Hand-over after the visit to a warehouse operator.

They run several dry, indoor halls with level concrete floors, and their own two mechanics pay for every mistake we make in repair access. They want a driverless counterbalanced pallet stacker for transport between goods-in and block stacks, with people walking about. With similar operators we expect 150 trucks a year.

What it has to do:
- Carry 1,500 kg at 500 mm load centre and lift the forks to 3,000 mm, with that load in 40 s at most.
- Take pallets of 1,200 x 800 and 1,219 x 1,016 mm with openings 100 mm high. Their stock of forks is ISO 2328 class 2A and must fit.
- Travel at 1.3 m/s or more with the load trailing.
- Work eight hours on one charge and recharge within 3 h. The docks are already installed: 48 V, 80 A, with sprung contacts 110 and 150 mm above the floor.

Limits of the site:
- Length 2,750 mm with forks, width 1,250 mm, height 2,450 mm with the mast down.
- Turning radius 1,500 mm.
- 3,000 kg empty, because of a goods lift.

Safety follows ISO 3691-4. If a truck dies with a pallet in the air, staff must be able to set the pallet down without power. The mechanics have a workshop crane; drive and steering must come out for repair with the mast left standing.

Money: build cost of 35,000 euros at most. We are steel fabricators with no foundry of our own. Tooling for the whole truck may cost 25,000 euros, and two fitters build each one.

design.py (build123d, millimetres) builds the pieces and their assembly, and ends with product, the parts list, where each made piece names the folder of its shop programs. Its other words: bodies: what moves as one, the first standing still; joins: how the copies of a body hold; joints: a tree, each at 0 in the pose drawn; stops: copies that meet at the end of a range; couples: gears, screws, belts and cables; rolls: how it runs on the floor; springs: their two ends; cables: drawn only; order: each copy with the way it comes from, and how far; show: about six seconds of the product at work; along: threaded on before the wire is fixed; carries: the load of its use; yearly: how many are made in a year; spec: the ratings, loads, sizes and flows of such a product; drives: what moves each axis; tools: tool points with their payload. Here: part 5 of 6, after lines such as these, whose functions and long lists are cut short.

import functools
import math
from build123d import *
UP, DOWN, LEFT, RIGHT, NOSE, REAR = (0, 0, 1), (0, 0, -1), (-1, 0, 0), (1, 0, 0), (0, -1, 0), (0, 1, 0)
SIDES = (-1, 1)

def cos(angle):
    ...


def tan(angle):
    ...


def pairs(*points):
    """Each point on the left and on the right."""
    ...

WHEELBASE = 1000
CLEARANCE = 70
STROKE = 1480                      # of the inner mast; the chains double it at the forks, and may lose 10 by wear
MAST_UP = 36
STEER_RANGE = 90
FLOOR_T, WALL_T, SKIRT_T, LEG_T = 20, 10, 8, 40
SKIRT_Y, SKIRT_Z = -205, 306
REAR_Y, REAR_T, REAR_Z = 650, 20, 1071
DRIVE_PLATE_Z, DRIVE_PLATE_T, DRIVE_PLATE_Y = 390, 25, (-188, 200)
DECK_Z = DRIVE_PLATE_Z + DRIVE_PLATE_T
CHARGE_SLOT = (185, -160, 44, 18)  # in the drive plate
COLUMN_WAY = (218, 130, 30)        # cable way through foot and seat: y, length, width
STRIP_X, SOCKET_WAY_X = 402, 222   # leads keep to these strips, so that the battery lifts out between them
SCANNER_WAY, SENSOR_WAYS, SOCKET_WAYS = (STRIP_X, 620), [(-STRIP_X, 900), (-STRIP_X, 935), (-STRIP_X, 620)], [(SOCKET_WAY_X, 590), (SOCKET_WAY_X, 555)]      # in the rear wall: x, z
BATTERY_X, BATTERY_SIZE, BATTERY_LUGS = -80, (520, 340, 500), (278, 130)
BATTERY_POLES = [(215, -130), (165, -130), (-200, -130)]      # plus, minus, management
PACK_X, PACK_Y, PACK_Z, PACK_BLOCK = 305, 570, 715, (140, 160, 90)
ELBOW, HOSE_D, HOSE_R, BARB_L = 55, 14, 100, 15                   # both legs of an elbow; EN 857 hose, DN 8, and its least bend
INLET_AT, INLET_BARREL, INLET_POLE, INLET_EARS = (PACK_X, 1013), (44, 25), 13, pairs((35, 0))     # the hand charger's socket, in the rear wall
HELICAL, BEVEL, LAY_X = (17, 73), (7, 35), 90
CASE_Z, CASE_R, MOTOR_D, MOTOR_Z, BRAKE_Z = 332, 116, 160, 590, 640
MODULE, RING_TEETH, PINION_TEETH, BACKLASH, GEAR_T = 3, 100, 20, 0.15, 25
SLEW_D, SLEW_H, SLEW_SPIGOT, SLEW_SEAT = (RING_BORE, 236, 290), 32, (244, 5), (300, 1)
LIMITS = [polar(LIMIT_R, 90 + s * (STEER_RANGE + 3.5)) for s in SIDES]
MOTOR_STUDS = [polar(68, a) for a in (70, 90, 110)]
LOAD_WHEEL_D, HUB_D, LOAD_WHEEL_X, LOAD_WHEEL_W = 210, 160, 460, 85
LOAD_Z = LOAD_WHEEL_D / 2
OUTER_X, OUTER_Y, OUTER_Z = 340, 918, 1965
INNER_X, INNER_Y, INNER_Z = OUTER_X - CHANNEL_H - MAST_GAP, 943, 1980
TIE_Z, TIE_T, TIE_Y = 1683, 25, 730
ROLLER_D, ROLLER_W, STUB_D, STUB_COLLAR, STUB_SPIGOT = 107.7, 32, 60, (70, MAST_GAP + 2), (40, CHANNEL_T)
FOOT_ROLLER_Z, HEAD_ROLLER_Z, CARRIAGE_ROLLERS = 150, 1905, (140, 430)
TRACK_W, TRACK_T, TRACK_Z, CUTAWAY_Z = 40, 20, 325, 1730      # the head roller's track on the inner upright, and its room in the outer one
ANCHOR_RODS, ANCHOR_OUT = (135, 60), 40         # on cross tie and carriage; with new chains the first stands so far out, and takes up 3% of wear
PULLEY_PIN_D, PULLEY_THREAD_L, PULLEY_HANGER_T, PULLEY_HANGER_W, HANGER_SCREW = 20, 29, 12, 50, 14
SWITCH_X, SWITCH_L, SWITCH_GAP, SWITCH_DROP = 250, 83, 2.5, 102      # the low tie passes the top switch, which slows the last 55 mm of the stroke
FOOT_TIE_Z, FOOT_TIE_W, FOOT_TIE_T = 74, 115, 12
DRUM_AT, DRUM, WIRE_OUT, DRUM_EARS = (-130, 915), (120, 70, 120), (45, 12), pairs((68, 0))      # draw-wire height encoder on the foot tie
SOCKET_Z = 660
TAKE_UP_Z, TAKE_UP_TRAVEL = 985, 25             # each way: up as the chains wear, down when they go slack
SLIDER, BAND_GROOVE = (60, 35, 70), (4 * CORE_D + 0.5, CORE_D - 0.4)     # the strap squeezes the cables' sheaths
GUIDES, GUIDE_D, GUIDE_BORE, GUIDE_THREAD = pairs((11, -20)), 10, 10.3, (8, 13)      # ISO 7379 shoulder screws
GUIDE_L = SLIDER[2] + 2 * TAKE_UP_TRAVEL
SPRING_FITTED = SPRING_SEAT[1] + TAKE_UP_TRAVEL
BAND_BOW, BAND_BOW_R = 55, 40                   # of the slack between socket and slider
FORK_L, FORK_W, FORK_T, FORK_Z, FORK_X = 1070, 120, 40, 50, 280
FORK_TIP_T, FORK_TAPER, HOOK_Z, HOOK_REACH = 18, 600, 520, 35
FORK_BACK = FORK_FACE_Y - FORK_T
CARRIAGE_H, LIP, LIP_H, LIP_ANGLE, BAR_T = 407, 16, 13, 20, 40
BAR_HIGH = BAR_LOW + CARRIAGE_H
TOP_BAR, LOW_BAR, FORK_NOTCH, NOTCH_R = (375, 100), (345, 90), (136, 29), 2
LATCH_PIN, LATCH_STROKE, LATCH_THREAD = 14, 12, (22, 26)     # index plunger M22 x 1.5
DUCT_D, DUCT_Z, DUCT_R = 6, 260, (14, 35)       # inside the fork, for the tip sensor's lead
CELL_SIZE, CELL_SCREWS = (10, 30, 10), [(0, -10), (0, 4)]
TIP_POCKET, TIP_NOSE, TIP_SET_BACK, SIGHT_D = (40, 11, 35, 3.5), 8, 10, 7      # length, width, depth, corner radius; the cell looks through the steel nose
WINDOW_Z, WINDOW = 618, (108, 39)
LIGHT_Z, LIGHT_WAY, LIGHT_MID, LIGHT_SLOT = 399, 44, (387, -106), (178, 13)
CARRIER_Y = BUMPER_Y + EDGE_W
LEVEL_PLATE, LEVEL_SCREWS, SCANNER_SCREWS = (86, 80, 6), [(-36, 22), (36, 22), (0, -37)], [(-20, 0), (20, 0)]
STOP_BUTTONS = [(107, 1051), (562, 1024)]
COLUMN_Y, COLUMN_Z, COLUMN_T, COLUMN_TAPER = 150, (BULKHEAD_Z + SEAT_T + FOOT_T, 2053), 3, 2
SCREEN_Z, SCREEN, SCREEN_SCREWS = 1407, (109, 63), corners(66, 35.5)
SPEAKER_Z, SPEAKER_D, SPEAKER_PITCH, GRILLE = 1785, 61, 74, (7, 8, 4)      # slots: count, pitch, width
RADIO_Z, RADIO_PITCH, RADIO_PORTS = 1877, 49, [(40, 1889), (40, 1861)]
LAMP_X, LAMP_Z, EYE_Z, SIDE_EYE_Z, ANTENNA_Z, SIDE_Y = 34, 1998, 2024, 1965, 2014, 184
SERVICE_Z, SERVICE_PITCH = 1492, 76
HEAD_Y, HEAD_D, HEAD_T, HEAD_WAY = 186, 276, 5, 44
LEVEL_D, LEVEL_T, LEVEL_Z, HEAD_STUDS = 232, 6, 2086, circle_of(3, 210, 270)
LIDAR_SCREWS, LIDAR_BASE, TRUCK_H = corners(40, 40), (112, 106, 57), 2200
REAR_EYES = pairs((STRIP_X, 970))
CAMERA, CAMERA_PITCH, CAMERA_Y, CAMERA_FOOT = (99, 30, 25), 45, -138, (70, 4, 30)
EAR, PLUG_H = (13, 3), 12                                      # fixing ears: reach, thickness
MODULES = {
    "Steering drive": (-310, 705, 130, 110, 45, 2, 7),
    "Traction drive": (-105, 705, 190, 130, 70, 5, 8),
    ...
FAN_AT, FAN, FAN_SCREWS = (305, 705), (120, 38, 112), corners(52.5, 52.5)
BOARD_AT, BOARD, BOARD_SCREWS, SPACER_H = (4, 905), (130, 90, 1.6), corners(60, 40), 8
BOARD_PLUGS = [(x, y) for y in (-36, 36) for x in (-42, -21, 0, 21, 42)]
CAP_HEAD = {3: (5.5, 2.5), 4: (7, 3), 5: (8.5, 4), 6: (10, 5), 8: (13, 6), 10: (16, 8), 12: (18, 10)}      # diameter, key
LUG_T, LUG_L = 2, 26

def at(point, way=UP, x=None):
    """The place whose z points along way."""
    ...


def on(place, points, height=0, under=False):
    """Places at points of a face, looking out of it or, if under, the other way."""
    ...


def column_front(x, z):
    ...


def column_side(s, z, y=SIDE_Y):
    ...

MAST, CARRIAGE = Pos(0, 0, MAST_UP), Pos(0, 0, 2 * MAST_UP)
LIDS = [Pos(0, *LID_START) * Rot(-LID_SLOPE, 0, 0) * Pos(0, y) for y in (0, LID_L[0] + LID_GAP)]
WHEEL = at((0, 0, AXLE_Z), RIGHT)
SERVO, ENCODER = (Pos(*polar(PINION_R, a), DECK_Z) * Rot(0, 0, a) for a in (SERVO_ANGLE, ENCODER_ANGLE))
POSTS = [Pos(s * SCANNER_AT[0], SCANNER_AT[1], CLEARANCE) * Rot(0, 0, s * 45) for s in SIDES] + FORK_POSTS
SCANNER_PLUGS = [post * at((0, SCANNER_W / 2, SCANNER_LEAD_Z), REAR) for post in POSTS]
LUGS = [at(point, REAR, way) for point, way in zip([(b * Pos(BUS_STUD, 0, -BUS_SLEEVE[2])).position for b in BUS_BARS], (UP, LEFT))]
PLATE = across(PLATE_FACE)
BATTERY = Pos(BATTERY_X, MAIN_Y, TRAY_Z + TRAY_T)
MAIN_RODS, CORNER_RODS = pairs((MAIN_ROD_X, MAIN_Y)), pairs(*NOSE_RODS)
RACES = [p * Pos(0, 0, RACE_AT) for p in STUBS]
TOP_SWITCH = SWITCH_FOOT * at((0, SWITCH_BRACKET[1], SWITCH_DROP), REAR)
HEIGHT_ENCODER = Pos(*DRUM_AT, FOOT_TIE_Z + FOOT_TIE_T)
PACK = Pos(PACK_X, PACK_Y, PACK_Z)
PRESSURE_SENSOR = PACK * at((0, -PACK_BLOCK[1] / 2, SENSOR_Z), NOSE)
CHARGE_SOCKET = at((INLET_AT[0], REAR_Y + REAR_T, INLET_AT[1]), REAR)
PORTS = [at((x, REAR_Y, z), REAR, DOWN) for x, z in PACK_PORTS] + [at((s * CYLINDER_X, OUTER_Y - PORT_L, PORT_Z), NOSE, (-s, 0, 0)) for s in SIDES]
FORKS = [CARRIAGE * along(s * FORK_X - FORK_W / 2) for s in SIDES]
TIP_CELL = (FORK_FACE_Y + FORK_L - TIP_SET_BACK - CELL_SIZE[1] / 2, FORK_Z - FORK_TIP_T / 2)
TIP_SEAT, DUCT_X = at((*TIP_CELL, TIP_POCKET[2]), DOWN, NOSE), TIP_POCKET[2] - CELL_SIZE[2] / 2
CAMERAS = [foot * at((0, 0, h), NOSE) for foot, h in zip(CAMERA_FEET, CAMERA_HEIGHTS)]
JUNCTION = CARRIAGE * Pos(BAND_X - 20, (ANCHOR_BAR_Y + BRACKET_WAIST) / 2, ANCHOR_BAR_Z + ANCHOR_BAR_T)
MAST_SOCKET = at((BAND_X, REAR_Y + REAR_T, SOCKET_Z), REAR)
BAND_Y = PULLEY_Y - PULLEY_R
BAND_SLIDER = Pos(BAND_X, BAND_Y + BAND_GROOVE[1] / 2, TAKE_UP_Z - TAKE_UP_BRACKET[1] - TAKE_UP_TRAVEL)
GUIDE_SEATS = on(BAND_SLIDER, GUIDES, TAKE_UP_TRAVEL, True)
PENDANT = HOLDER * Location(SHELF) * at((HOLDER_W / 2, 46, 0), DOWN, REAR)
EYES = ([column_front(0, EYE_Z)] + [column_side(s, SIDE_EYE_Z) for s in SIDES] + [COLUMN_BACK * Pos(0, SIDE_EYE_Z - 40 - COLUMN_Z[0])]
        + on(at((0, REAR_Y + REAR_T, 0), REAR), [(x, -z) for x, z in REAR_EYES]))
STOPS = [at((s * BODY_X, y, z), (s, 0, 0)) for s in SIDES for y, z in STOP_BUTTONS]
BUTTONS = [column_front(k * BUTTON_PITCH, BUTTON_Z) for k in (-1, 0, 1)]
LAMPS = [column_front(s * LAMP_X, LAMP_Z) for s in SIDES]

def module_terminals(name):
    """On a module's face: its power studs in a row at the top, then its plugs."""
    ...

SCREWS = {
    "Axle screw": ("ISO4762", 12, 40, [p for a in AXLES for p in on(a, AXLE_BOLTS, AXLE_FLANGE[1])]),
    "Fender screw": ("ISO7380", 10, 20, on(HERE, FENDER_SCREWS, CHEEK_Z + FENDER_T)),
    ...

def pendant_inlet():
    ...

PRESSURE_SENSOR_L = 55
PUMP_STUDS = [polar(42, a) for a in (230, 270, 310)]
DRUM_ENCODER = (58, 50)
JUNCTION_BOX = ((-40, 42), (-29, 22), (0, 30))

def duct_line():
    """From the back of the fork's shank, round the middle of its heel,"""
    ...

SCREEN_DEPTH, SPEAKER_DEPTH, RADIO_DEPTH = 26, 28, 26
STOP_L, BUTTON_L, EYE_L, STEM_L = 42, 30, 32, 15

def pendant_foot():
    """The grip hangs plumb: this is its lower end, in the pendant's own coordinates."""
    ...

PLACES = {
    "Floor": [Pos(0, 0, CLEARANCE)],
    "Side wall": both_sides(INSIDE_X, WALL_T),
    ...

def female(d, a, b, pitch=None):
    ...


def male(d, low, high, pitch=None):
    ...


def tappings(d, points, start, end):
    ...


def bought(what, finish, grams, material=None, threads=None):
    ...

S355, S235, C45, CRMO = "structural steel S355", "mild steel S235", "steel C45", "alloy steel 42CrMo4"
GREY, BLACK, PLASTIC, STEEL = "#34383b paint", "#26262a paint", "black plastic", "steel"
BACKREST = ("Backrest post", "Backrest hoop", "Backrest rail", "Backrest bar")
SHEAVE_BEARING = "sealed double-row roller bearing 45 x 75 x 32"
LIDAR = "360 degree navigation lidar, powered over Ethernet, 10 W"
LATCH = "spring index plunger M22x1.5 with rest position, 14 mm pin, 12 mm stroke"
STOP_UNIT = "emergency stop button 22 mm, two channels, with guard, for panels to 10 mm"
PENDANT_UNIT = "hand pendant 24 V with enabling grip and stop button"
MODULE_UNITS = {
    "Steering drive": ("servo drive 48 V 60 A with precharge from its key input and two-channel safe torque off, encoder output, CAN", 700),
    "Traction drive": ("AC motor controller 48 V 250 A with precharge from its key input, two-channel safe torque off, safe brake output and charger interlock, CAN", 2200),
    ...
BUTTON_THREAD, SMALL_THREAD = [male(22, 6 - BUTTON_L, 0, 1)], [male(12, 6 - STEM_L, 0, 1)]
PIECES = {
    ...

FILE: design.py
    "Sheave outer ring": bought(SHEAVE_BEARING, STEEL, 330, STEEL),
    **{name: bought(f"anchor M16 x {rod + 24} with pin, for leaf chain AL 644", "blackened steel", grams, STEEL, [male(16, -rod, 24)])
       for name, rod, grams in zip(("Chain anchor", "Carriage anchor"), ANCHOR_RODS, (430, 315))},
    "Guide screw": bought(f"shoulder screw ISO 7379 {GUIDE_D} x {GUIDE_L}, M{GUIDE_THREAD[0]}", "blackened steel", 88, STEEL, [male(GUIDE_THREAD[0], -GUIDE_THREAD[1], -2)]),
    "Wire eye": bought("draw-wire end fitting M6", "zinc steel", 12, STEEL, [male(6, 0, 12)]),
    "Height encoder": bought("two-channel draw-wire encoder 5 m, 24 V", "aluminium", 1600),
    "Mast socket": bought("surface-mounted connector housing, 24 poles", "#55595e paint", 250),
    "Junction box": bought("sensor junction box 24 V", PLASTIC, 180),
    "Photocell": bought("miniature diffuse photocell 24 V with background suppression", PLASTIC, 10),
    "Fork": bought("forged sensor fork ISO 2330, class 2A, 40 x 120 x 1070, 1,250 kg at 500 mm", BLACK, 54500, CRMO,
                   [female(LATCH_THREAD[0], *[(FORK_BACK - LIP / 2, z, FORK_W / 2) for z in (HOOK_Z, BAR_HIGH)], 1.5),
                    *tappings(3, [(TIP_CELL[0] - y, TIP_CELL[1]) for _, y in CELL_SCREWS], TIP_POCKET[2], TIP_POCKET[2] + 8)]),
    "Fork latch": bought(LATCH, "blackened steel", 95, STEEL, [male(LATCH_THREAD[0], -LATCH_THREAD[1], 0, 1.5)]),
    "Latch pin": bought(LATCH, "blackened steel", 90, STEEL),
    "Depth camera": bought("stereo depth camera 5 V 3 W", "#17181a plastic", 110, None, tappings(4, pairs((CAMERA_PITCH / 2, 0)), 0, 8)),

    "Battery": bought("lithium iron phosphate battery 48 V 200 Ah with isolator, protection, thermistors and management that wakes on a charger's voltage", "#2f4f7a paint", 170000),
    "Charge socket": bought("keyed, touch-proof panel socket for a hand charger, 2 poles 48 V 80 A and pilot contact, with cap", PLASTIC, 160),
    **{name: bought(what, "#50555c plastic", grams) for name, (what, grams) in MODULE_UNITS.items()},
    "Fan": bought("fan 24 V 6 W, 120 mm, with finger guards", PLASTIC, 280),
    "Contact edge": bought("safety contact edge 24 V on an aluminium rail, bent to shape", "black rubber", 2600),
    "Scanner": bought("270 degree safety laser scanner 24 V 4 W with switched fields", "#63666e plastic", 250, None, tappings(4, SCANNER_SCREWS, 0, -8)),
    "Lidar base": bought(LIDAR, "#2c3336 paint", 600, None, tappings(5, LIDAR_SCREWS, 0, 11)),
    "Lidar head": bought(LIDAR, "#2c6270 plastic", 200),
    "Stop button": bought(STOP_UNIT, PLASTIC, 70, None, [male(22, 6 - STOP_L, 0, 1)]),
    "Stop cap": bought(STOP_UNIT, "#6e1a1c plastic", 10),
    "Start button": bought("lit push button 22 mm 24 V", "white plastic", 35, None, BUTTON_THREAD),
    "Reset button": bought("push button 22 mm 24 V", "stainless steel", 35, None, BUTTON_THREAD),
    "Key switch": bought("key switch 22 mm 48 V", PLASTIC, 50, None, BUTTON_THREAD),
    "Blue lamp": bought("LED warning lamp 24 V 2 W, blue", "#2f45c8 plastic", 40, None, BUTTON_THREAD),
    "Amber lamp": bought("LED warning lamp 24 V 2 W, amber", "#ff9a1f plastic", 40, None, BUTTON_THREAD),
    "Fisheye camera": bought("fisheye camera 5 V 1 W", PLASTIC, 20, None, [male(12, 6 - EYE_L, 0, 1)]),
    "Antenna": bought("Wi-Fi blade antenna", PLASTIC, 30, None, SMALL_THREAD),
    "Pendant plug": bought("round connector, 12 poles, with dust cap", "#d6d428 plastic", 45, None, SMALL_THREAD),
    "Screen": bought("5 inch touch screen 24 V 4 W", "#dde0f0 plastic", 300, None, tappings(4, SCREEN_SCREWS, -COLUMN_T, -COLUMN_T - 9)),
    "Speaker": bought("loudspeaker 8 ohm 5 W", PLASTIC, 120, None, tappings(4, [(0, s * SPEAKER_PITCH / 2) for s in SIDES], -COLUMN_T, -COLUMN_T - 6)),
    "Radio": bought("Wi-Fi client, powered over Ethernet, 5 W", PLASTIC, 250, None, tappings(4, [(0, s * RADIO_PITCH / 2) for s in SIDES], -COLUMN_T, -COLUMN_T - 9)),
    "Service socket": bought("Ethernet service socket with flap", "#3a3c40 plastic", 70),
    "Pendant": bought(PENDANT_UNIT, "#f59a23 plastic", 450, "ABS"),
    "Pendant stop": bought(PENDANT_UNIT, "#d02a2a plastic", 15),
    **{f"Light strip {side}": bought("LED light strip 24 V 3 W in a clear diffuser", "#fff6d8 plastic", 40, "PC") for side in ("left", "right")},
}
PIECES["Floor"]["threads"] = tappings(20, MAIN_RODS + CORNER_RODS, FLOOR_T, 0)
PIECES["Pulley pin"]["threads"] = [male(12, -PULLEY_THREAD_L, -3)]


def every(*names):
    return [f"{name}-{k + 1}" for name in names for k in range(len(PLACES[name]))]


def some(numbers, *names):
    return [f"{name}-{k}" for name in names for k in numbers]


def two_each(numbers):
    return [2 * k - n for k in numbers for n in (1, 0)]


def stub_parts(numbers):
    return some(numbers, "Roller stub", "Roller shim", "Roller inner ring", "Side roller holder") + some(two_each(numbers), "Roller screw")


# ================================================================ bodies and joints
FOOT_ROLLERS, HEAD_ROLLERS, CARRIAGE_SET = (1, 3), (2, 4), (5, 6, 7, 8)
ROLLER_BODY = {k: body for numbers, body in ((FOOT_ROLLERS, "inner mast"), (HEAD_ROLLERS, "chassis"), (CARRIAGE_SET, "carriage")) for k in numbers}
DRIVE_CASE = ("Gear case", "Motor stator", "Motor brake", "Motor encoder", "Motor bearing", "Layshaft bearing", "Wheel shaft bearing", "Wheel shaft tail bearing", "Wheel shaft seal")
CARRIAGE_FRAME = ("Top bar", "Low bar", "Roller bracket", "Anchor bar", "Carriage ear")
HANDS = ((1, "left"), (2, "right"))
BODIES = {
    "chassis": ["Floor-1"],
    "swivel": every(*DRIVE_CASE, "Ring gear", "Slewing inner ring", "Ring screw"),
    "drive wheel": every("Wheel shaft", "Drive rim", "Drive tyre", "Wheel bolt"),
    "layshaft": ["Layshaft-1"],
    "motor rotor": ["Motor rotor-1"],
    "steering pinion": ["Servo output-1", "Steering pinion-1", "End washer-1", "Pinion screw-1"],
    "encoder pinion": ["Encoder shaft-1", "Encoder pinion-1", "Cross pin-1"],
    **{f"{side} load wheel": some([k], "Wheel hub", "Load tyre", "Hub seal", "Hub cap") + some([2 * k - 1, 2 * k], "Bearing cup") for k, side in HANDS},
    "inner mast": every("Inner upright left", "Inner upright right", "Roller track", "Top beam", "Beam band", "Low tie", "Sheave hanger", "Chain keeper", "Band keeper", "Pulley hanger", "Pulley pin", "Pulley washer",
                        "Pulley nut", "Piston rod", "Piston seal", "Rod screw", "Hanger screw", "Keeper screw", "Sheave stub", "Sheave inner ring", "Stub circlip") + stub_parts(FOOT_ROLLERS),
    "carriage": every(*CARRIAGE_FRAME, *BACKREST, "Backrest screw", "Fork stop screw", "Junction box", "Junction screw", "Fork camera bracket", "Heel bracket", "Heel screw", "Wire eye", "Carriage anchor") + ["Depth camera-2"]
                + stub_parts(CARRIAGE_SET) + some((5, 6, 7, 8), "Photocell screw") + some((3, 4), "Photocell", "Camera screw", "Bracket screw") + some((3, 4, 7, 8, 11, 12), "Anchor nut"),
    **{f"{side} fork": some([k], "Fork", "Fork latch", "Photocell") + some((2 * k - 1, 2 * k), "Photocell screw") for k, side in HANDS},
    **{f"{side} latch": [f"Latch pin-{k}"] for k, side in HANDS},
    **{f"roller {k}": [f"Roller-{k}"] for k in range(1, 9)},
    **{f"side roller {k}": [f"Side roller-{k}"] for k in range(1, 9)},
    **{f"sheave {k}": some([k], "Chain sheave", "Sheave outer ring", "Sheave circlip") for k in (1, 2)},
    "cable pulley": ["Cable pulley-1"],
    "band slider": every("Band slider", "Band strap", "Strap screw"),
}


def point(place, *local):
    return [round(v, 3) for v in (place * Pos(*local) if local else place).position]


def hinge(name, carrier, place, axis=RIGHT, moves=None, **more):
    return {"name": name, "type": "hinge", "on": carrier, "moves": moves or name, "at": point(place), "axis": list(axis), **more}


LIFT_RANGE = [-MAST_UP, STROKE - MAST_UP]
FORK_RANGE = [FORK_X + FORK_W / 2 - TOP_BAR[0], FORK_X - FORK_W / 2 - CAP_HEAD[8][0] / 2]      # inward, from the ear to the stop screw
JOINTS = [
    hinge("steering", "chassis", Pos(0, 0, DRIVE_PLATE_Z - SLEW_H / 2), UP, "swivel", range=[-STEER_RANGE, STEER_RANGE]),
    hinge("traction", "swivel", WHEEL, RIGHT, "drive wheel"),
    hinge("layshaft", "swivel", Pos(LAY_X, 0, 235), UP),
    hinge("motor rotor", "swivel", Pos(0, 0, 465), UP),
    hinge("steering pinion", "chassis", SERVO, UP),
    hinge("encoder pinion", "chassis", ENCODER, UP),
    *[hinge(f"{side} load wheel", "chassis", Pos(s * (LOAD_WHEEL_X + LOAD_WHEEL_W / 2), WHEELBASE, LOAD_Z)) for s, side in zip(SIDES, ("left", "right"))],
    {"name": "lift", "type": "slide", "on": "chassis", "moves": "inner mast", "at": [0, OUTER_Y, (FOOT_ROLLER_Z + MAST_UP + HEAD_ROLLER_Z) / 2], "axis": list(UP), "range": LIFT_RANGE},
    {"name": "carriage", "type": "slide", "on": "inner mast", "moves": "carriage", "at": [0, INNER_Y, sum(CARRIAGE_ROLLERS) / 2 + 2 * MAST_UP], "axis": list(UP), "range": LIFT_RANGE},
    *[{"name": f"{side} fork", "type": "slide", "on": "carriage", "moves": f"{side} fork", "at": point(CARRIAGE, (2 * k - 3) * FORK_X, FORK_BACK, BAR_HIGH), "axis": [3 - 2 * k, 0, 0], "range": FORK_RANGE,
       "after": {f"{side} latch": LATCH_STROKE}, "holds_by": [f"Latch pin-{k}", "Top bar-1"]} for k, side in HANDS],
    *[{"name": f"{side} latch", "type": "slide", "on": f"{side} fork", "moves": f"{side} latch", "at": point(PLACES["Latch pin"][k - 1]), "axis": list(UP), "range": [0, LATCH_STROKE]} for k, side in HANDS],
    *[hinge(f"roller {k}", ROLLER_BODY[k], p * Pos(0, 0, ROLLER_W / 2)) for k, p in enumerate(RACES, 1)],
    *[hinge(f"side roller {k}", ROLLER_BODY[k], p, REAR) for k, p in enumerate(PLACES["Side roller"], 1)],
    *[hinge(f"sheave {k + 1}", "inner mast", p) for k, p in enumerate(PLACES["Chain sheave"])],
    hinge("cable pulley", "inner mast", PLACES["Cable pulley"][0]),
    {"name": "take-up", "type": "slide", "on": "chassis", "moves": "band slider", "at": point(BAND_SLIDER, 0, GUIDES[0][1], -SLIDER[2] / 2), "axis": list(UP),
     "range": [-TAKE_UP_TRAVEL, TAKE_UP_TRAVEL], "holds_by": "load"},
]
COUPLES = [
    {"follows": "steering pinion", "drive": "steering", "ratio": -RING_TEETH / PINION_TEETH, "between": ["Steering pinion-1", "Ring gear-1"]},
    {"follows": "encoder pinion", "drive": "steering", "ratio": -RING_TEETH / PINION_TEETH, "between": ["Encoder pinion-1", "Ring gear-1"]},
    {"follows": "layshaft", "drive": "traction", "ratio": BEVEL[1] / BEVEL[0], "between": ["Layshaft-1", "Wheel shaft-1"], "unit": True},
    {"follows": "motor rotor", "drive": "layshaft", "ratio": -HELICAL[1] / HELICAL[0], "between": ["Motor rotor-1", "Layshaft-1"], "unit": True},
    {"follows": "carriage", "drive": "lift", "ratio": 1, "cable": True},
]
END_STOPS = [
    *[{"joint": "lift", "at": end, "between": pair} for end, pair in zip(LIFT_RANGE, (["Inner upright left-1", "Mast foot-1"], ["Piston rod-1", "Cylinder barrel-1"]))],
    *[{"joint": f"{side} fork", "at": end, "between": [f"Fork-{k}", stop]} for k, side in HANDS for end, stop in zip(FORK_RANGE, (f"Carriage ear-{k}", "Fork stop screw-1"))],
    *[{"joint": f"{side} latch", "at": end, "between": some([k], "Latch pin", "Fork latch")} for k, side in HANDS for end in (0, LATCH_STROKE)],
    *[{"joint": "take-up", "at": s * TAKE_UP_TRAVEL, "between": ["Band slider-1", stop]} for s, stop in zip(SIDES, ("Guide screw-1", "Take-up bracket-1"))],
]
SPRINGS = [{"copy": copy, "from": ["chassis", point(seat)], "to": ["band slider", point(seat, 0, 0, SPRING_FITTED)]} for copy, seat in zip(every("Take-up spring"), GUIDE_SEATS)]


# ================================================================ joins; welds are MAG fillets, unless a comment says otherwise
def join(kind, first, *others):
    return [[a, b, kind] for a in ([first] if isinstance(first, str) else first) for b in others]


def in_pairs(kind, first, second):
    return [[a, b, kind] for a, b in zip(first, second)]


OUTER_PAIR, INNER_PAIR = every("Outer upright left", "Outer upright right"), every("Inner upright left", "Inner upright right")
JOINS = [
    *join("weld", every("Side wall", "Bay wall", "Bulkhead", "Rear wall", "Skirt"), "Floor-1"),
    *join("weld", every("Side wall"), "Bulkhead-1", "Rear wall-1", "Skirt-1"),
    *join("weld", every("Bay wall", "Column seat", "Seat gusset"), "Bulkhead-1"),
    *join("weld", every("Seat gusset", "Cover stay"), "Column seat-1"),
    *join("weld", every("Axle cheek", "Mast bearer"), "Rear wall-1"),
    *join("weld", every("Cover tab", "Guard left", "Guard right"), "Skirt-1"),
    *in_pairs("weld", every("Leg", "Axle cheek", "Apron"), 3 * every("Side wall")),
    *in_pairs("weld", every("Apron"), every("Leg")),
    *in_pairs("weld", every("Scanner post"), every("Scanner foot", "Fender right", "Fender left")),
    *join("weld", "Scanner hood right-1", "Scanner post-3", "Fender right-1"),
    *join("weld", "Scanner hood left-1", "Scanner post-4", "Fender left-1"),
    *join("weld", OUTER_PAIR, "Cross plate-1", "Cross plate-2", "Cross tie-1"),
    *in_pairs("weld", every("Mast foot", "Top gusset"), 2 * OUTER_PAIR),
    *join("weld", every("Mast foot"), "Foot tie-1"),
    *in_pairs("weld", every("Roller track"), INNER_PAIR),      # double-bevel butt with full penetration: ground flush in front, capped with a 4 mm fillet on the running side
    *join("weld", every("Top gusset"), "Cross tie-1"),
    *join("weld", INNER_PAIR, "Top beam-1", "Low tie-1"),
    *join("weld", every("Beam band", "Sheave hanger", "Chain keeper"), "Top beam-1"),
    *in_pairs("weld", some((*FOOT_ROLLERS, *HEAD_ROLLERS, *CARRIAGE_SET), "Roller stub"), INNER_PAIR + OUTER_PAIR + some((1, 1, 2, 2), "Roller bracket")),
    *in_pairs("weld", every("Sheave stub"), every("Sheave hanger")),
    *join("weld", every("Roller bracket"), "Top bar-1", "Low bar-1", "Anchor bar-1"),
    *join("weld", every("Carriage ear"), "Top bar-1"),
    *join("weld", every("Backrest post", "Backrest bar"), "Backrest hoop-1", "Backrest rail-1"),
    *join("weld", "Backrest rail-1", "Backrest hoop-1"),
    *join("weld", "Column-1", "Column foot-1", "Head disc-1"),
    *in_pairs("weld", every("Lid rib"), every("Front lid", "Battery lid")),
    *in_pairs("weld", every("Lid foot"), 4 * ["Front lid-1"] + 4 * ["Battery lid-1"]),
    *join("press", every("Stop peg"), "Drive plate-1"),
    *join("press", "Wall plug-1", "Side wall-1"),
    *in_pairs("press", every("Dowel", "Cross pin"), every("Bay wall", "Encoder shaft")),
    *in_pairs("glue", every("Load tyre"), every("Wheel hub")),      # the tread is cast on the blasted and primed hub, and bonds as it cures
    *in_pairs("press", every("Hub cap", "Hub seal"), 2 * every("Wheel hub")),
    *in_pairs("press", every("Clinch nut M4", "Clinch nut M5"), 6 * ["Column back-1"] + 4 * ["Column-1"] + 2 * ["Charging housing-1"]),
    *in_pairs("press", every("Bearing cup"), some((1, 1, 2, 2), "Wheel hub")),
    *in_pairs("press", every("Sheave outer ring"), every("Chain sheave")),
    *in_pairs("press", every("Wall grommet", "Hose grommet", "Post grommet"), some((1, 2), "Scanner post") + 8 * ["Rear wall-1"] + some((3, 4), "Scanner post")),
    *in_pairs("press", every("Window liner", "Column liner", "Deck liner"), 2 * ["Bulkhead-1"] + ["Column seat-1", "Drive plate-1"]),
    *in_pairs("glue", every("Cover pad"), every("Cover tab", "Cover stay")),
    *join("glue", every("Light strip left", "Light strip right"), "Nose cover-1"),
    *join("rests", "Pendant-1", "Pendant holder-1"),
]


# ================================================================ order of assembly
def put(copies, way=UP, travel=60):
    return {"put": [copies] if isinstance(copies, str) else copies, "from": [round(v, 5) for v in way], "travel": travel}


def singly(copies, way=UP, travel=60):
    return [put(copy, way, travel) for copy in copies]


def axis_of(copy):
    name, _, number = copy.rpartition("-")
    return Plane(PLACES[name][int(number) - 1]).z_dir


def axially(copies, travel=60, sign=1):
    """Each copy along its own axis; those that point the same way share a step."""
    ways = {}
    for copy in copies:
        ways.setdefault(tuple(round(v, 5) + 0.0 for v in axis_of(copy) * sign), []).append(copy)
    return [put(same, way, travel) for way, same in ways.items()]


def drive(name, numbers=None):
    return axially(some(numbers, name) if numbers else every(name), SCREWS[name][2] + 10)


def from_sides(name, travel=60, sign=1):
    return [put(copy, (sign * s, 0, 0), travel) for copy, s in zip(every(name), SIDES)]


def group(name, first, *steps):
    return {"group": name, "steps": [{"put": [first] if isinstance(first, str) else first}, *steps]}


def fit_rollers(numbers):
    pairwise = lambda *names: [put(some([k], *names), axis_of(f"Roller-{k}"), 45) for k in numbers]
    return [*axially(some(numbers, "Roller shim"), 40), *pairwise("Roller inner ring", "Roller"), *pairwise("Side roller holder", "Side roller"), *drive("Roller screw", two_each(numbers))]


def fit_ports(numbers):
    return [*axially(some(numbers, "Port adaptor"), 40), *axially(some(numbers, "Hose elbow"), 15)]


def fit_anchors(name, numbers):
    return [put(some(numbers, "Anchor nut"), UP, 20), put(every(name), UP, 115), *[put(some([k + row for k in numbers], "Anchor nut"), DOWN, 75) for row in (4, 8)]]


def fit_scanner(k):
    outward = Plane(POSTS[k - 1]).y_dir * -1
    three = range(3 * k - 2, 3 * k + 1)
    return [group(f"scanner {k}", f"Scanner-{k}", put(f"Levelling plate-{k}", UP, 20), *drive("Scanner screw", (2 * k - 1, 2 * k))), put(f"@scanner {k}", outward, 120),
            put(some(three, "Levelling spring"), outward, 100), *drive("Levelling screw", three)]


def fit_load_wheel(k):
    out, back = (2 * k - 3, 0, 0), (3 - 2 * k, 0, 0)
    return [group(f"load wheel {k}", f"Wheel hub-{k}", put(f"Load tyre-{k}", out, 100), put(some([2 * k - 1], "Bearing cone", "Bearing cup"), back, 40), put(some([2 * k], "Bearing cone", "Bearing cup"), out, 50),
                  put(f"Hub seal-{k}", back, 20)),
            put(f"@load wheel {k}", out, 110), put(f"Axle nut-{k}", out, 40), put(f"Hub cap-{k}", out, 30)]


def fit_fork(k):
    return [group(f"fork {k}", f"Fork-{k}", put(f"Photocell-{k}", LEFT, 45), *drive("Photocell screw", (2 * k - 1, 2 * k))),
            {"put": [f"@fork {k}"], "path": [[(3 - 2 * k) * FORK_X, 0, 0], [0, 0, LIP_H + 1], [0, 120, 0]]}, put(some([k], "Fork latch", "Latch pin"), UP, 50)]


# Each weldment is coated when its last piece is on, and before anything is screwed to it
ORDER = [
    {"put": ["Floor-1"]},

    put("Bulkhead-1"), put(every("Bay wall")), put("Rear wall-1"), *from_sides("Side wall"), put("Skirt-1", NOSE, 300), put(every("Cover tab"), UP, 100),
    put(every("Axle cheek"), REAR, 250), put(every("Mast bearer"), REAR, 250), *from_sides("Leg"), put(every("Apron"), REAR),
    put("Column seat-1", UP, 100), put(every("Seat gusset"), NOSE, 300), put("Cover stay-1", NOSE, 250), put("Guard left-1", (-1, -1, 0), 100), put("Guard right-1", (1, -1, 0), 100),
    put(every("Dowel"), UP, 30), *axially(every("Window liner"), 30),

    *from_sides("Stub axle", 160), *drive("Axle screw"), *fit_load_wheel(1), *fit_load_wheel(2),
    group("right fender", "Fender right-1", put("Scanner post-3"), put("Scanner hood right-1", UP, 120)), put("@right fender", UP, 130),
    group("left fender", "Fender left-1", put("Scanner post-4"), put("Scanner hood left-1", UP, 120)), put("@left fender", UP, 130), *drive("Fender screw"), *drive("Apron screw"),
    *singly(every("Main weight", "Battery tray", "Nose weight"), UP, 1100), put(every("Main tie rod", "Nose tie rod"), UP, 600), put(every("Rod washer")), put(every("Rod nut")),
    group("electrics", "Electrical plate-1", put(every(*MODULES, "Fan", "Board spacer", "Harness post"), NOSE), *drive("Module screw"), *drive("Fan screw"), put("Signal board-1", NOSE), *drive("Board screw")),
    put("@electrics", NOSE, 560), *drive("Plate screw"),
    group("deck", "Drive plate-1", put(every("Stop peg"), DOWN, 30), *axially(["Deck liner-1"], 30)),
    group("steering servo", every("Servo case", "Servo output"), put("Steering pinion-1", DOWN, 50), put("End washer-1", DOWN, 10), *drive("Pinion screw")),
    group("steering encoder", every("Encoder case", "Encoder shaft"), put("Encoder pinion-1", DOWN, 70), *axially(["Cross pin-1"], 40)),
    group("drive unit", every(*DRIVE_CASE, "Motor rotor", "Layshaft", "Wheel shaft"), put(every("Drive rim", "Drive tyre"), LEFT, 200), *drive("Wheel bolt"), put("Ring gear-1", UP, 360),
          put(every("Slewing inner ring", "Slewing outer ring"), UP, 340), *drive("Ring screw"), put("@deck", UP, 400), *drive("Slewing screw"),
          put("@steering servo", UP, 130), *drive("Servo screw"), put("@steering encoder", UP, 120), *drive("Encoder screw"), put(some((1, 2), "Proximity switch"), UP, 100)),
    {"put": ["@drive unit"], "path": [[0, 0, 20], [0, -35, 0], [0, 0, SKIRT_Z - 10], [-25, 0, 0], [0, -465, 0]]},      # on a crane, over the skirt and clear of the drives
    {"put": every("Drive plate screw"), "path": [[0, 0, 80], [0, -450, 0]]},

    group("power pack", every("Valve block", "Oil tank", "Pump motor"), *axially(["Pressure sensor-1"], 25)), put("@power pack", UP, 720), *drive("Pack screw"), *axially(["Hand valve-1", "Wall plug-1"], 90), *fit_ports((1, 2)),
    put(every("Mast socket", "Charge socket"), REAR, 60), *drive("Wall screw"),
    group("take-up", "Take-up bracket-1", put(every("Take-up spring"), DOWN, 20), put("Band slider-1", DOWN, 50), *axially(every("Guide screw"), 140), put("Band strap-1", REAR, 20), *drive("Strap screw")),
    put("@take-up", REAR), *drive("Take-up screw"),
    put(some((5, 6), "Fisheye camera"), REAR, 50), *axially(some((8, 9), "Fitting nut"), 20),

    group("outer mast", "Cross plate-1", put(OUTER_PAIR, REAR), put("Cross plate-2", NOSE), put("Cross tie-1", NOSE), put(every("Top gusset"), NOSE), put(every("Mast foot"), DOWN), put("Foot tie-1", DOWN),
          *axially(some(HEAD_ROLLERS, "Roller stub"), 20), *axially(every("Thrust pad"), 20), *drive("Pad screw"), *fit_rollers(HEAD_ROLLERS), *fit_anchors("Chain anchor", (1, 2)),
          put("Height encoder-1"), *drive("Drum screw")),
    put("@outer mast", REAR, 300), *drive("Mast screw"),
    *[put(some([k], "Cylinder barrel", "Rod wiper", "Piston rod", "Piston seal"), UP, 2000) for k in (1, 2)], *drive("Cylinder screw"), *from_sides("Cylinder saddle", 80), *drive("Saddle screw"),
    *fit_ports((3, 4)),
    group("backrest", "Backrest hoop-1", put("Backrest rail-1", REAR), put(every("Backrest bar"), REAR), put(every("Backrest post"), NOSE, 100)),
    group("carriage", "Top bar-1", put(every("Roller bracket"), NOSE), put("Low bar-1", REAR), put("Anchor bar-1", NOSE, 80), *from_sides("Carriage ear"), *axially(some(CARRIAGE_SET, "Roller stub"), 20),
          *fit_rollers(CARRIAGE_SET), *fit_anchors("Carriage anchor", (3, 4)), put("Fork camera bracket-1", REAR), *drive("Bracket screw", (3, 4)), put("Depth camera-2", REAR), *drive("Camera screw", (3, 4)),
          put("Heel bracket-1", NOSE, 30), *drive("Heel screw"), put(some((3, 4), "Photocell"), DOWN, 20), *drive("Photocell screw", (5, 6, 7, 8)), put("Wire eye-1", DOWN, 30)),
    *[group(f"sheave {k}", f"Chain sheave-{k}", put(some([k], "Sheave inner ring", "Sheave outer ring"), way, 50), put(f"Sheave circlip-{k}", way, 15)) for k, way in ((1, RIGHT), (2, LEFT))],
    group("pulley", "Pulley pin-1", put("Cable pulley-1", LEFT, 85), put("Pulley washer-1", LEFT, 45), put("Pulley hanger-1", LEFT, 45), put("Pulley nut-1", LEFT, 30)),
    group("inner mast", "Top beam-1", put(INNER_PAIR, DOWN), *from_sides("Roller track"), put("Low tie-1", NOSE), put(every("Sheave hanger"), DOWN), put(every("Chain keeper"), NOSE, 100),
          *axially(some(FOOT_ROLLERS, "Roller stub") + every("Sheave stub"), 20), put("Beam band-1", NOSE, 300), *fit_rollers(FOOT_ROLLERS),
          put("@sheave 1", RIGHT, 45), put("@sheave 2", LEFT, 45), *axially(every("Stub circlip"), 15), put("Band keeper-1", DOWN, 200), *drive("Keeper screw"),
          put("@pulley", DOWN, 250), *drive("Hanger screw"), put("@carriage", DOWN, 650)),
    # on a crane: in from the rear, with its foot rollers under the head rollers, and down the channels
    {"put": ["@inner mast"], "path": [[0, 0, CUTAWAY_Z + 60 - FOOT_ROLLER_Z - MAST_UP], [0, 350, 0]]}, *drive("Rod screw"), put("Junction box-1", UP, 40), *drive("Junction screw"),
    put("Switch bracket-1", NOSE, 100), *drive("Switch screw"), put("Proximity switch-3", NOSE, 100),
    *fit_fork(1), *fit_fork(2), *drive("Fork stop screw"), put("@backrest", UP, 350), *drive("Backrest screw"),

    *[group(f"{side} post", f"Scanner foot-{k}", put(f"Scanner post-{k}", UP, 20)) for k, side in HANDS],
    group("bumper", "Bumper carrier-1", put("Contact edge-1", NOSE, 900), *drive("Edge screw"), put("@left post"), put("@right post"), *drive("Post screw"), *fit_scanner(1), *fit_scanner(2)),
    put("@bumper", DOWN, 200), *drive("Carrier screw"), *fit_scanner(3), *fit_scanner(4), *axially(every("Wall grommet", "Hose grommet", "Post grommet"), 25),
    group("charging pad", "Insulator-1", put(every("Charging bar"), NOSE, 20), *drive("Bar screw")),
    group("charging housing", "Charging housing-1", *axially(some((3, 4), "Clinch nut M5"), 50), put("@charging pad", NOSE, 40), *drive("Insulator screw"),
          *drive("Terminal screw"), *axially(every("Terminal sleeve"), 50), *axially(every("Cable lug"), 40), *axially(every("Lug nut"), 40)),
    put("@charging housing", NOSE, 80), *drive("Housing screw"),
    group("nose camera", "Nose camera bracket-1", put("Depth camera-1", NOSE, 40), *drive("Camera screw", (1, 2))), put("@nose camera", NOSE, 100), *drive("Bracket screw", (1, 2)),
    put("Battery-1", UP, 760), *drive("Battery screw"),
    *[put(some([k], "Stop button", "Stop cap"), axis_of(f"Stop button-{k}"), 60) for k in range(1, 5)], *axially(some(range(1, 5), "Button nut"), 40),

    group("lidar", "Lidar disc-1", put(every("Lidar base", "Lidar head")), *drive("Lidar screw"), *drive("Head stud"), put(some((1, 2, 3), "Stud nut"), DOWN, 50), put(some((4, 5, 6), "Stud nut"), DOWN, 30)),
    group("column back", "Column back-1", *axially(some(range(1, 7), "Clinch nut M4"), 10), *axially(["Fisheye camera-4"], 45), *axially(["Fitting nut-7"], 35)),
    group("column", "Column foot-1", put("Column-1"), put("Head disc-1"), *axially(some((7, 8), "Clinch nut M4") + some((1, 2), "Clinch nut M5"), 10),
          put(every("Screen", "Speaker", "Radio"), REAR, 130), *drive("Screen screw"), *drive("Speaker screw"), *drive("Radio screw"),
          put(every("Start button", "Key switch", "Reset button", "Blue lamp", "Amber lamp"), NOSE, 45), *axially(some(range(5, 10), "Button nut"), 120),
          *axially(some((1, 2, 3), "Fisheye camera") + every("Antenna", "Pendant plug", "Service socket", "Pendant holder"), 45), *axially(some((1, 2, 3), "Fitting nut"), 32), *axially(some((4, 5, 6), "Fitting nut"), 16),
          *drive("Service screw"), *drive("Holder screw"), put("@lidar", UP, 40), put(some((7, 8, 9), "Stud nut"), DOWN, 20)),
    put("@column", UP, 100), *drive("Foot screw"), *axially(["Column liner-1"], 30), put("@column back", REAR, 80), *drive("Back screw"), put(every("Pendant", "Pendant stop"), UP, 170),

    group("front lid", "Front lid-1", put("Lid rib-1", DOWN), put(some((1, 2, 3, 4), "Lid foot"), DOWN)), {"put": ["@front lid"], "path": [[0, 0, 45], [0, -250, 0]]},
    group("battery lid", "Battery lid-1", put("Lid rib-2", DOWN), put(some((5, 6, 7, 8), "Lid foot"), DOWN)), put("@battery lid", Plane(LIDS[1]).z_dir, 100), *drive("Lid screw"), *axially(every("Cover pad"), 15),
    group("nose", "Nose cover-1", *axially(every("Light strip left", "Light strip right"), 60, -1)),
    put("@nose", NOSE, 350), *axially(every("Screw cup"), 20), *drive("Cover screw"),
]


# ================================================================ cables, chains and hoses
TRUNK_Y, TRUNK_Z, TRUNK_PITCH = 150, 788, 6.5      # the harness lies on its posts between the two rows of modules
RED, BLUE, ORANGE, SHEATH = "#b3261e rubber", "#24408f rubber", "#e0701c rubber", "black rubber"


# Leads and hoses are tied or clipped every 150 mm and at each plug; ties, clips and crimped ends aren't drawn


def to(**changes):
    """The next corner of a run: the coordinates that change, the body from here on, and r if it is wider than the least bend."""
    return changes


def lead(d, finish, start, *steps, body="chassis"):
    """From one terminal round its corners to another, which it enters along that one's axis."""
    *steps, end = steps
    stations = [dict(zip("xyz", start.position), body=body, r=0)]
    for step in steps:
        stations.append({**stations[-1], "r": 0, **step})
    run = [(s["body"], Vector(s["x"], s["y"], s["z"]), s["r"]) for s in stations]
    last, axis = run[-1], Plane(end).z_dir
    approach = end.position + axis * max((last[1] - end.position).dot(axis), 4 * d)
    radius = run.pop()[2] if (approach - last[1]).length < d else 0
    run += [(last[0], approach, radius), (last[0], end.position, 0)]
    through = [(body, run[0][1], (run[1][1] - run[0][1]).normalized())]
    for (_, before, _), (carrier, corner, radius), (_, after, _) in zip(run, run[1:], run[2:]):
        ways = (corner - before).normalized(), (after - corner).normalized()
        half = ways[0].get_angle(ways[1]) / 2
        reach = (radius or 3.5 * d) * tan(half)
        crown = [(corner + (ways[1] - ways[0]).normalized() * radius * (1 / cos(half) - 1), (ways[0] + ways[1]).normalized())] if radius else []
        for place, way in ((corner - ways[0] * reach, ways[0]), *crown, (corner + ways[1] * reach, ways[1])):
            if (place - through[-1][1]).length > 0.5:
                through.append((carrier, place, way))
    if (end.position - through[-1][1]).length > 0.5:
        through.append((last[0], end.position, -axis))
    return {"d": d, "finish": finish, "through": [[carrier, [round(v, 2) for v in place], [round(v, 4) for v in way]] for carrier, place, way in through]}


def stud(name, k):
    x, z, _, _, depth, *_ = MODULES[name]
    return PLATE * Pos(x, z) * Pos(*module_terminals(name)[k], depth + PLUG_H)


def plug(name, k):
    return PLATE * Pos(BOARD_AT) * Pos(*BOARD_PLUGS[k], SPACER_H + BOARD[2]) if name == "Signal board" else stud(name, MODULES[name][5] + k)


def tail(place, length, aside=0):
    """The inner end of a fitting's barrel."""
    return place * Pos(0, aside, -length) * Rot(180, 0, 0)


def link(start, end):
    return [start, to(x=end.position.X), end]


def down_to(end):
    return [to(x=end.position.X, y=end.position.Y), end]


def to_swivel(x, y, end):
    """Down the steering axis, then free to the motor's head."""
    return [to(x=x, y=y), to(z=800), to(x=end.position.X, y=end.position.Y, z=715, body="swivel"), end]


def through_bulkhead(x, z, y):
    return [to(x=x), to(z=z), to(y=y)]


def down_strip(x, z, way):
    """Through the bulkhead and along the battery's side, to a hole in the rear wall."""
    return [*through_bulkhead(x, z, 320), to(x=way[0], y=500, z=way[1])]


def up_column(lane, end, *steps):
    """Through the seat's slot, in two rows of eight, and up inside the column."""
    x, y = 13 * (lane % 8 - 3.5), COLUMN_WAY[0] + (7 if lane // 8 else -7)
    return [to(x=x), to(z=1025 + 18 * (lane < 8)), to(y=y), *(steps or [to(z=end.position.Z - 120)]), end]


def to_corner(scanner):
    """Down between the nose cover and the weights, and out through the skirt."""
    x, y, _ = point(scanner, 0, 0, 62)
    return [to(x=0.95 * x), to(y=y + 40, z=630), to(x=x, y=y, z=570), scanner]


def to_light(s):
    return [to(x=s * 325), to(y=-105, z=640), to(y=-135, z=560), at((s * 325, -162, LIGHT_Z), REAR)]


def fork_lead(k):
    """Between the carriage bars to the back of the fork, and along its duct."""
    x, (_, shank, heel, tip) = Plane(FORKS[k]).origin.X + DUCT_X, [(y, z + 2 * MAST_UP) for y, z in duct_line()]
    return [to(y=FORK_BACK - BAR_T + 12), to(x=x, z=shank[1], body=f"{HANDS[k][1]} fork"), to(y=shank[0]), to(z=heel[1], r=DUCT_R[1]), at((x, *tip), Vector(0, *heel) - Vector(0, *tip))]


def over(y, z, radius):
    return [to(z=z + MAST_UP + radius, r=radius, body="inner mast"), to(y=y + radius, r=radius), to(z=800, body="carriage")]


def through_take_up():
    """From the mast socket in a slack bow, and up through the slider's groove."""
    top = BAND_SLIDER.position.Z
    low, high = SOCKET_Z + 55, top - SLIDER[2] - 33
    return [to(z=low, r=BAND_BOW_R), to(y=BAND_Y + BAND_BOW, z=(low + high) / 2, r=BAND_BOW_R), to(y=BAND_Y, z=high, r=BAND_BOW_R, body="band slider"), to(z=top)]


def to_inlet(aside):
    """Through the bulkhead and between the pump motor's leads, to a pole of the charge socket."""
    x, z = INLET_AT
    return [to(x=x + aside - 15, z=z), to(y=400), to(x=x + aside, y=530), tail(CHARGE_SOCKET * Pos(aside, 0), INLET_BARREL[1])]


def to_fork_scanner(scanner):
    x, y, z = point(scanner, 0, 0, 75)
    return [to(z=z), to(y=y - 50), to(x=x, y=y), scanner]


PLUS, MINUS, MANAGEMENT = on(BATTERY, BATTERY_POLES, BATTERY_SIZE[2] + 20)
HOSE_ENDS = [p * at((ELBOW, 0, ELBOW), RIGHT) for p in PORTS]
BAR_LUGS = [lug * at((LUG_L, 0, 4.5), RIGHT) for lug in LUGS]
JUNCTION_PLUGS = [JUNCTION * at((x, JUNCTION_BOX[1][1], 15), REAR) for x in (-30, -15, 0, 15, 30)]
CAMERA_PLUGS = [c * at((s * CAMERA[0] / 2, 0, CAMERA[2] / 2), (s, 0, 0)) for c, s in zip(CAMERAS, (1, -1))]
PENDANT_END = PENDANT * pendant_foot()
DRUM_PLUG = HEIGHT_ENCODER * at((DRUM_ENCODER[0] / 2, (DRUM[1] + DRUM_ENCODER[1]) / 2, DRUM[2] / 2), RIGHT)
WIRE_OUTLET = HEIGHT_ENCODER * Pos(WIRE_OUT[0], 0, DRUM[2] + WIRE_OUT[1])

# Rails
#   48 V: battery, 200 Ah, through the 250 A fuse. The line contactor feeds the pump drive (80 A rated, 170 A peak), the traction drive
#     (80 A, 200 A) and, through 50 A, the steering drive (20 A, 60 A); the charge contactor joins both charging bars (80 A, fuse 100 A) only when docked.
#     The hand charger's socket lies on the battery's side of that contactor, behind the same fuse, so a flat battery charges with no 24 V;
#     its pilot contact locks the traction drive. Neither pole touches the frame.
#   48 V key line: through the 15 A fuse and the key switch to the converter and on to each drive's key input, from which it precharges its
#     capacitors. The line contactor closes only when all three report the battery's voltage, and its mirror contact has shown it open.
#   24 V: converter, 12.5 A, behind the same fuse, for the computer, the Ethernet switch, the safety controller and the signal board.
#   5 V: computer, for the cameras.
# Traction motor, its brake and encoder: traction drive. Steering servo and its encoder: steering drive. Pump motor and lowering valve: pump drive.
# The drives and the battery's management hang on the computer's CAN bus; lidar, radio and service socket on the Ethernet switch.
# Stop buttons, reset button, pendant, contact edge, scanners, the traction encoder's safe channels, steering and height encoders, pressure sensor,
#: safety controller. In two channels it takes the torque off all three drives, which drops the brake and shuts
#   the valve, and it opens the line contactor. It picks the scanners' fields by speed, direction and steering angle, and it trips
#   - above 1.5 m/s nose first, and above 0.3 m/s forks first or with the forks outside their travelling height of 400 to 500 mm. At that height
#     the fork scanners look under carriage and pallet, down the lane and along both flanks of the load;
#   - when speed x sine of the steering angle passes 0.22 m/s, so that the load's end never swings faster than 0.3 m/s;
#   - when the steering encoder's two channels and the servo's own encoder differ by more than 2 degrees;
#   - on slack chains: when, with the valve open, the forks stand still or the pressure falls under 1.5 MPa (2.3 with the empty carriage).
#     Lowering ends by the height encoder, and forks that stand still in the last 30 mm are simply down.
#   An overload is no trip: half a second above 16.5 MPa takes the torque off the pump alone, and the truck still lowers, and drives at 0.3 m/s.
#   The rated load needs 14 MPa at rest and 15 while it rises. Without power, the hand valve lets it down.
#   It weighs each pallet by the pressure just off the floor, and above 1,280 kg takes the torque off the pump, unless the fork camera has seen
#   the pallet's long side in front.
# Lamps, light strips, fan and start button: signal board, which flashes the lamps on a trip. Screen and speaker: computer.
POWER = [
    lead(12, RED, PLUS, to(z=1042), to(x=360), to(y=90), stud("Main fuse", 1)),
    lead(12, BLUE, MINUS, to(z=1030), to(x=235), to(y=70), to(z=900), stud("Pump drive", 1)),
    lead(12, RED, stud("Main fuse", 0), to(y=135), stud("Line contactor", 0)),
    lead(12, RED, stud("Line contactor", 1), to(y=50), stud("Pump drive", 0)),
    lead(10, RED, stud("Pump drive", 0), to(y=125), stud("Traction drive", 4)),
    lead(10, BLUE, stud("Pump drive", 1), to(y=110), stud("Traction drive", 3)),
    lead(12, RED, stud("Line contactor", 1), to(y=120), stud("Steering fuse", 1)),
    lead(6, RED, stud("Steering fuse", 0), to(y=30), to(x=-200), stud("Steering drive", 0)),
    lead(6, BLUE, stud("Traction drive", 3), to(y=95), to(x=-120, z=715), stud("Steering drive", 1)),
    lead(9, RED, stud("Main fuse", 0), to(y=100), stud("Control fuse", 1)),
    lead(4, RED, stud("Control fuse", 0), to(y=172), stud("Converter", 1)),
    lead(4, BLUE, stud("Pump drive", 1), to(y=156), stud("Converter", 0)),
    lead(12, RED, stud("Main fuse", 0), to(y=155), stud("Charge fuse", 1)),
    lead(9, RED, stud("Charge fuse", 0), to(y=145), stud("Charge contactor", 3)),
    lead(9, RED, BAR_LUGS[0], to(z=215), to(x=60, y=-186, z=250), to(x=115), to(x=CHARGE_SLOT[0] + 10, y=CHARGE_SLOT[1]), to(z=560), to(y=15, z=820), stud("Charge contactor", 2)),
    lead(9, BLUE, BAR_LUGS[1], to(x=-30), to(z=185), to(x=5, y=-186, z=205), to(x=120), to(x=CHARGE_SLOT[0] - 10, y=CHARGE_SLOT[1]), to(z=560), to(y=0, z=830), stud("Charge contactor", 1)),
    lead(9, BLUE, stud("Charge contactor", 0), to(y=60), stud("Pump drive", 1)),
    lead(9, RED, stud("Charge contactor", 3), to(y=108), *to_inlet(INLET_POLE)),
    lead(9, BLUE, stud("Charge contactor", 0), to(y=100), *to_inlet(-INLET_POLE)),
    *[lead(9, ORANGE, stud("Traction drive", k), to(y=70 - 12 * k), to(z=915 + 12 * k), *to_swivel(11 - 11 * k, 12, Pos(*MOTOR_STUDS[k], MOTOR_Z + 22))) for k in range(3)],
    *[lead(9, ORANGE, stud("Pump drive", 2 + k), to(y=86 - 24 * k), to(x=265 + 25 * k, z=1022), to(y=400), to(x=PACK_X + x, y=PACK_Y + y), PACK * Pos(x, y, PACK_BLOCK[2] / 2 + 210)) for k, (x, y) in enumerate(PUMP_STUDS)],
    lead(8, ORANGE, plug("Steering drive", 4), to(y=110), to(z=740), *down_to(SERVO * Pos(0, -20, 250))),
]
# diameter, plug, the way on from the trunk
SIGNALS = [
    (5, *link(plug("Computer", 4), plug("Steering drive", 0))),
    (5, *link(plug("Steering drive", 1), plug("Traction drive", 0))),
    (5, *link(plug("Traction drive", 4), plug("Pump drive", 0))),
    (4, *link(plug("Safety controller", 0), plug("Steering drive", 2))),
    (4, *link(plug("Safety controller", 3), plug("Traction drive", 1))),
    (4, *link(plug("Safety controller", 2), plug("Pump drive", 1))),
    (5, plug("Steering drive", 3), *down_to(SERVO * Pos(0, 20, 250))),
    (4, plug("Traction drive", 2), to(x=-60), to(z=880), *to_swivel(-6, -8, Pos(-42, 0, BRAKE_Z))),
    (5, plug("Traction drive", 3), to(x=40), to(z=890), *to_swivel(6, -8, Pos(18, 0, BRAKE_Z + 36))),
    (5, plug("Pump drive", 2), *through_bulkhead(335, 1016, 390), PACK * at((30, -PACK_BLOCK[1] / 2 - 55, 0), NOSE)),
    (5, plug("Safety controller", 20), to(x=-80), to(z=870), *to_swivel(-17, -6, Pos(-18, 0, BRAKE_Z + 36))),
    (4, plug("Safety controller", 21), *through_bulkhead(302, 1044, 370), PRESSURE_SENSOR * Pos(0, 0, PRESSURE_SENSOR_L)),
    (4, *link(plug("Converter", 5), plug("Pump drive", 5))),
    (4, *link(plug("Pump drive", 4), plug("Traction drive", 6))),
    (4, *link(plug("Traction drive", 5), plug("Steering drive", 5))),
    (5, plug("Pump drive", 3), *through_bulkhead(MANAGEMENT.position.X, 1030, MANAGEMENT.position.Y), MANAGEMENT),

    *[(5, *link(plug("Converter", k), plug(name, n))) for k, (name, n) in enumerate((("Computer", 0), ("Ethernet switch", 0), ("Safety controller", 1), ("Signal board", 0)))],
    (5, *link(plug("Computer", 1), plug("Ethernet switch", 1))),
    (5, *link(plug("Ethernet switch", 2), plug("Safety controller", 4))),
    (4, *link(plug("Computer", 2), plug("Signal board", 1))),
    (4, *link(plug("Safety controller", 5), plug("Line contactor", 0))),
    (4, *link(plug("Safety controller", 6), plug("Charge contactor", 0))),
    (4, *link(plug("Safety controller", 22), plug("Signal board", 5))),
    (4, *link(plug("Signal board", 4), PLATE * Pos(FAN_AT) * Pos(0, FAN[0] / 2 - 2, FAN[1]))),

    (5, plug("Safety controller", 7), *down_to(ENCODER * Pos(0, 0, 68))),
    *[(4, plug("Safety controller", 8 + k), *down_to(Pos(*p, DECK_Z + 24))) for k, p in enumerate(LIMITS)],
    *[(5, plug("Safety controller", 10 + k), *to_corner(SCANNER_PLUGS[k])) for k in (0, 1)],
    (4, plug("Safety controller", 12), to(x=100), to(x=CHARGE_SLOT[0], y=CHARGE_SLOT[1] + 30, z=600), to(y=CHARGE_SLOT[1], z=540), to(z=270), to(x=120, y=-190), to(x=65), to(y=SKIRT_Y - 13),
     to(z=CLEARANCE + 7), at((65, CARRIER_Y, CLEARANCE + 7), REAR)),
    *[(4, plug("Safety controller", 13 + k), to(x=s * 365), to(y=STOP_BUTTONS[0][0], z=960), tail(STOPS[2 * k], STOP_L, 4)) for k, s in enumerate(SIDES)],
    (5, plug("Safety controller", 15), *through_bulkhead(348, 1032, 480), to(x=STRIP_X, y=610, z=900), to(z=SCANNER_WAY[1]), to(y=720), *to_fork_scanner(SCANNER_PLUGS[2])),
    (5, plug("Safety controller", 16), *down_strip(-394, 1020, SENSOR_WAYS[0]), to(y=705), to(x=-290), to(z=130), to(x=-50), to(y=780, z=FOOT_TIE_Z + FOOT_TIE_T + 3), to(y=DRUM_PLUG.position.Y),
     to(z=DRUM_PLUG.position.Z), DRUM_PLUG),
    (4, plug("Safety controller", 17), *down_strip(-400, 1030, SENSOR_WAYS[1]), to(y=700), to(x=-OUTER_X - 10, y=825), to(z=TIE_Z - 4), to(x=-240, y=745), to(x=SWITCH_X - 20),
     to(x=SWITCH_X, y=TIE_Y - 20, z=TIE_Z - 50), to(z=TOP_SWITCH.position.Z), TOP_SWITCH * Pos(0, 0, 24)),
    *[(5, start, *down_strip(SOCKET_WAY_X, z, way), to(y=REAR_Y + REAR_T + 35), MAST_SOCKET * at((x, 22, 35), REAR))
      for start, z, way, x in zip((plug("Safety controller", 18), plug("Computer", 3)), (1046, 1016), SOCKET_WAYS, (12, -12))],
    (5, plug("Computer", 5), to(x=95), to(y=-110, z=700), to(y=CAMERA_PLUGS[0].position.Y, z=WINDOW_Z), CAMERA_PLUGS[0]),
    *[(4, plug("Computer", 6 + k), *down_strip(s * 394, 1040, REAR_EYES[k]), tail(EYES[4 + k], EYE_L)) for k, s in enumerate(SIDES)],
    *[(4, plug("Signal board", 2 + k), *to_light(s)) for k, s in enumerate(SIDES)],

    (4, plug("Signal board", 9), *up_column(0, tail(BUTTONS[0], BUTTON_L))),
    (4, plug("Signal board", 8), *up_column(1, tail(LAMPS[0], BUTTON_L))),
    (4, plug("Computer", 8), *up_column(2, tail(column_front(0, SPEAKER_Z), COLUMN_T + SPEAKER_DEPTH))),
    (4, plug("Converter", 4), *up_column(3, tail(BUTTONS[1], BUTTON_L, 4))),
    (4, stud("Control fuse", 0), *up_column(13, tail(BUTTONS[1], BUTTON_L, -4))),
    (5, plug("Computer", 9), *up_column(4, tail(column_front(0, SCREEN_Z), COLUMN_T + SCREEN_DEPTH))),
    (5, plug("Ethernet switch", 3), *up_column(5, tail(column_front(0, RADIO_Z), COLUMN_T + RADIO_DEPTH))),
    (4, plug("Signal board", 6), *up_column(6, tail(LAMPS[1], BUTTON_L))),
    (4, plug("Safety controller", 23), *up_column(7, tail(BUTTONS[2], BUTTON_L))),
    (5, plug("Safety controller", 19), *up_column(8, tail(pendant_inlet(), STEM_L))),
    (4, plug("Computer", 10), *up_column(9, tail(EYES[1], EYE_L), to(z=SIDE_EYE_Z - 120), to(x=-24, y=SIDE_Y + 8, z=SIDE_EYE_Z - 50))),
    (4, plug("Computer", 11), *up_column(10, tail(EYES[0], EYE_L))),
    (4, plug("Computer", 12), *up_column(11, tail(EYES[3], EYE_L), to(z=SPEAKER_Z), to(y=190, z=SPEAKER_Z + 70))),
    (5, plug("Ethernet switch", 4), *up_column(12, at((12, HEAD_Y + 10, LEVEL_Z + LEVEL_T), DOWN), to(z=SPEAKER_Z + 60), to(x=16, z=SPEAKER_Z + 120), to(z=LAMP_Z), to(x=12, y=HEAD_Y + 10, z=COLUMN_Z[1] - 14))),
    (4, plug("Computer", 13), *up_column(14, tail(EYES[2], EYE_L), to(z=SIDE_EYE_Z - 120), to(x=24, y=SIDE_Y + 8, z=SIDE_EYE_Z - 50))),
    (5, plug("Ethernet switch", 5), *up_column(15, tail(column_side(1, SERVICE_Z), 14))),

    (4, *link(plug("Steering drive", 6), plug("Safety controller", 24))),
    (4, plug("Traction drive", 7), *through_bulkhead(250, INLET_AT[1], 540), to(x=INLET_AT[0], y=585, z=INLET_AT[1] - INLET_POLE), tail(CHARGE_SOCKET, INLET_BARREL[1], INLET_POLE)),
    (5, plug("Safety controller", 25), *down_strip(-384, 1013, SENSOR_WAYS[2]), to(y=720), *to_fork_scanner(SCANNER_PLUGS[3])),
]
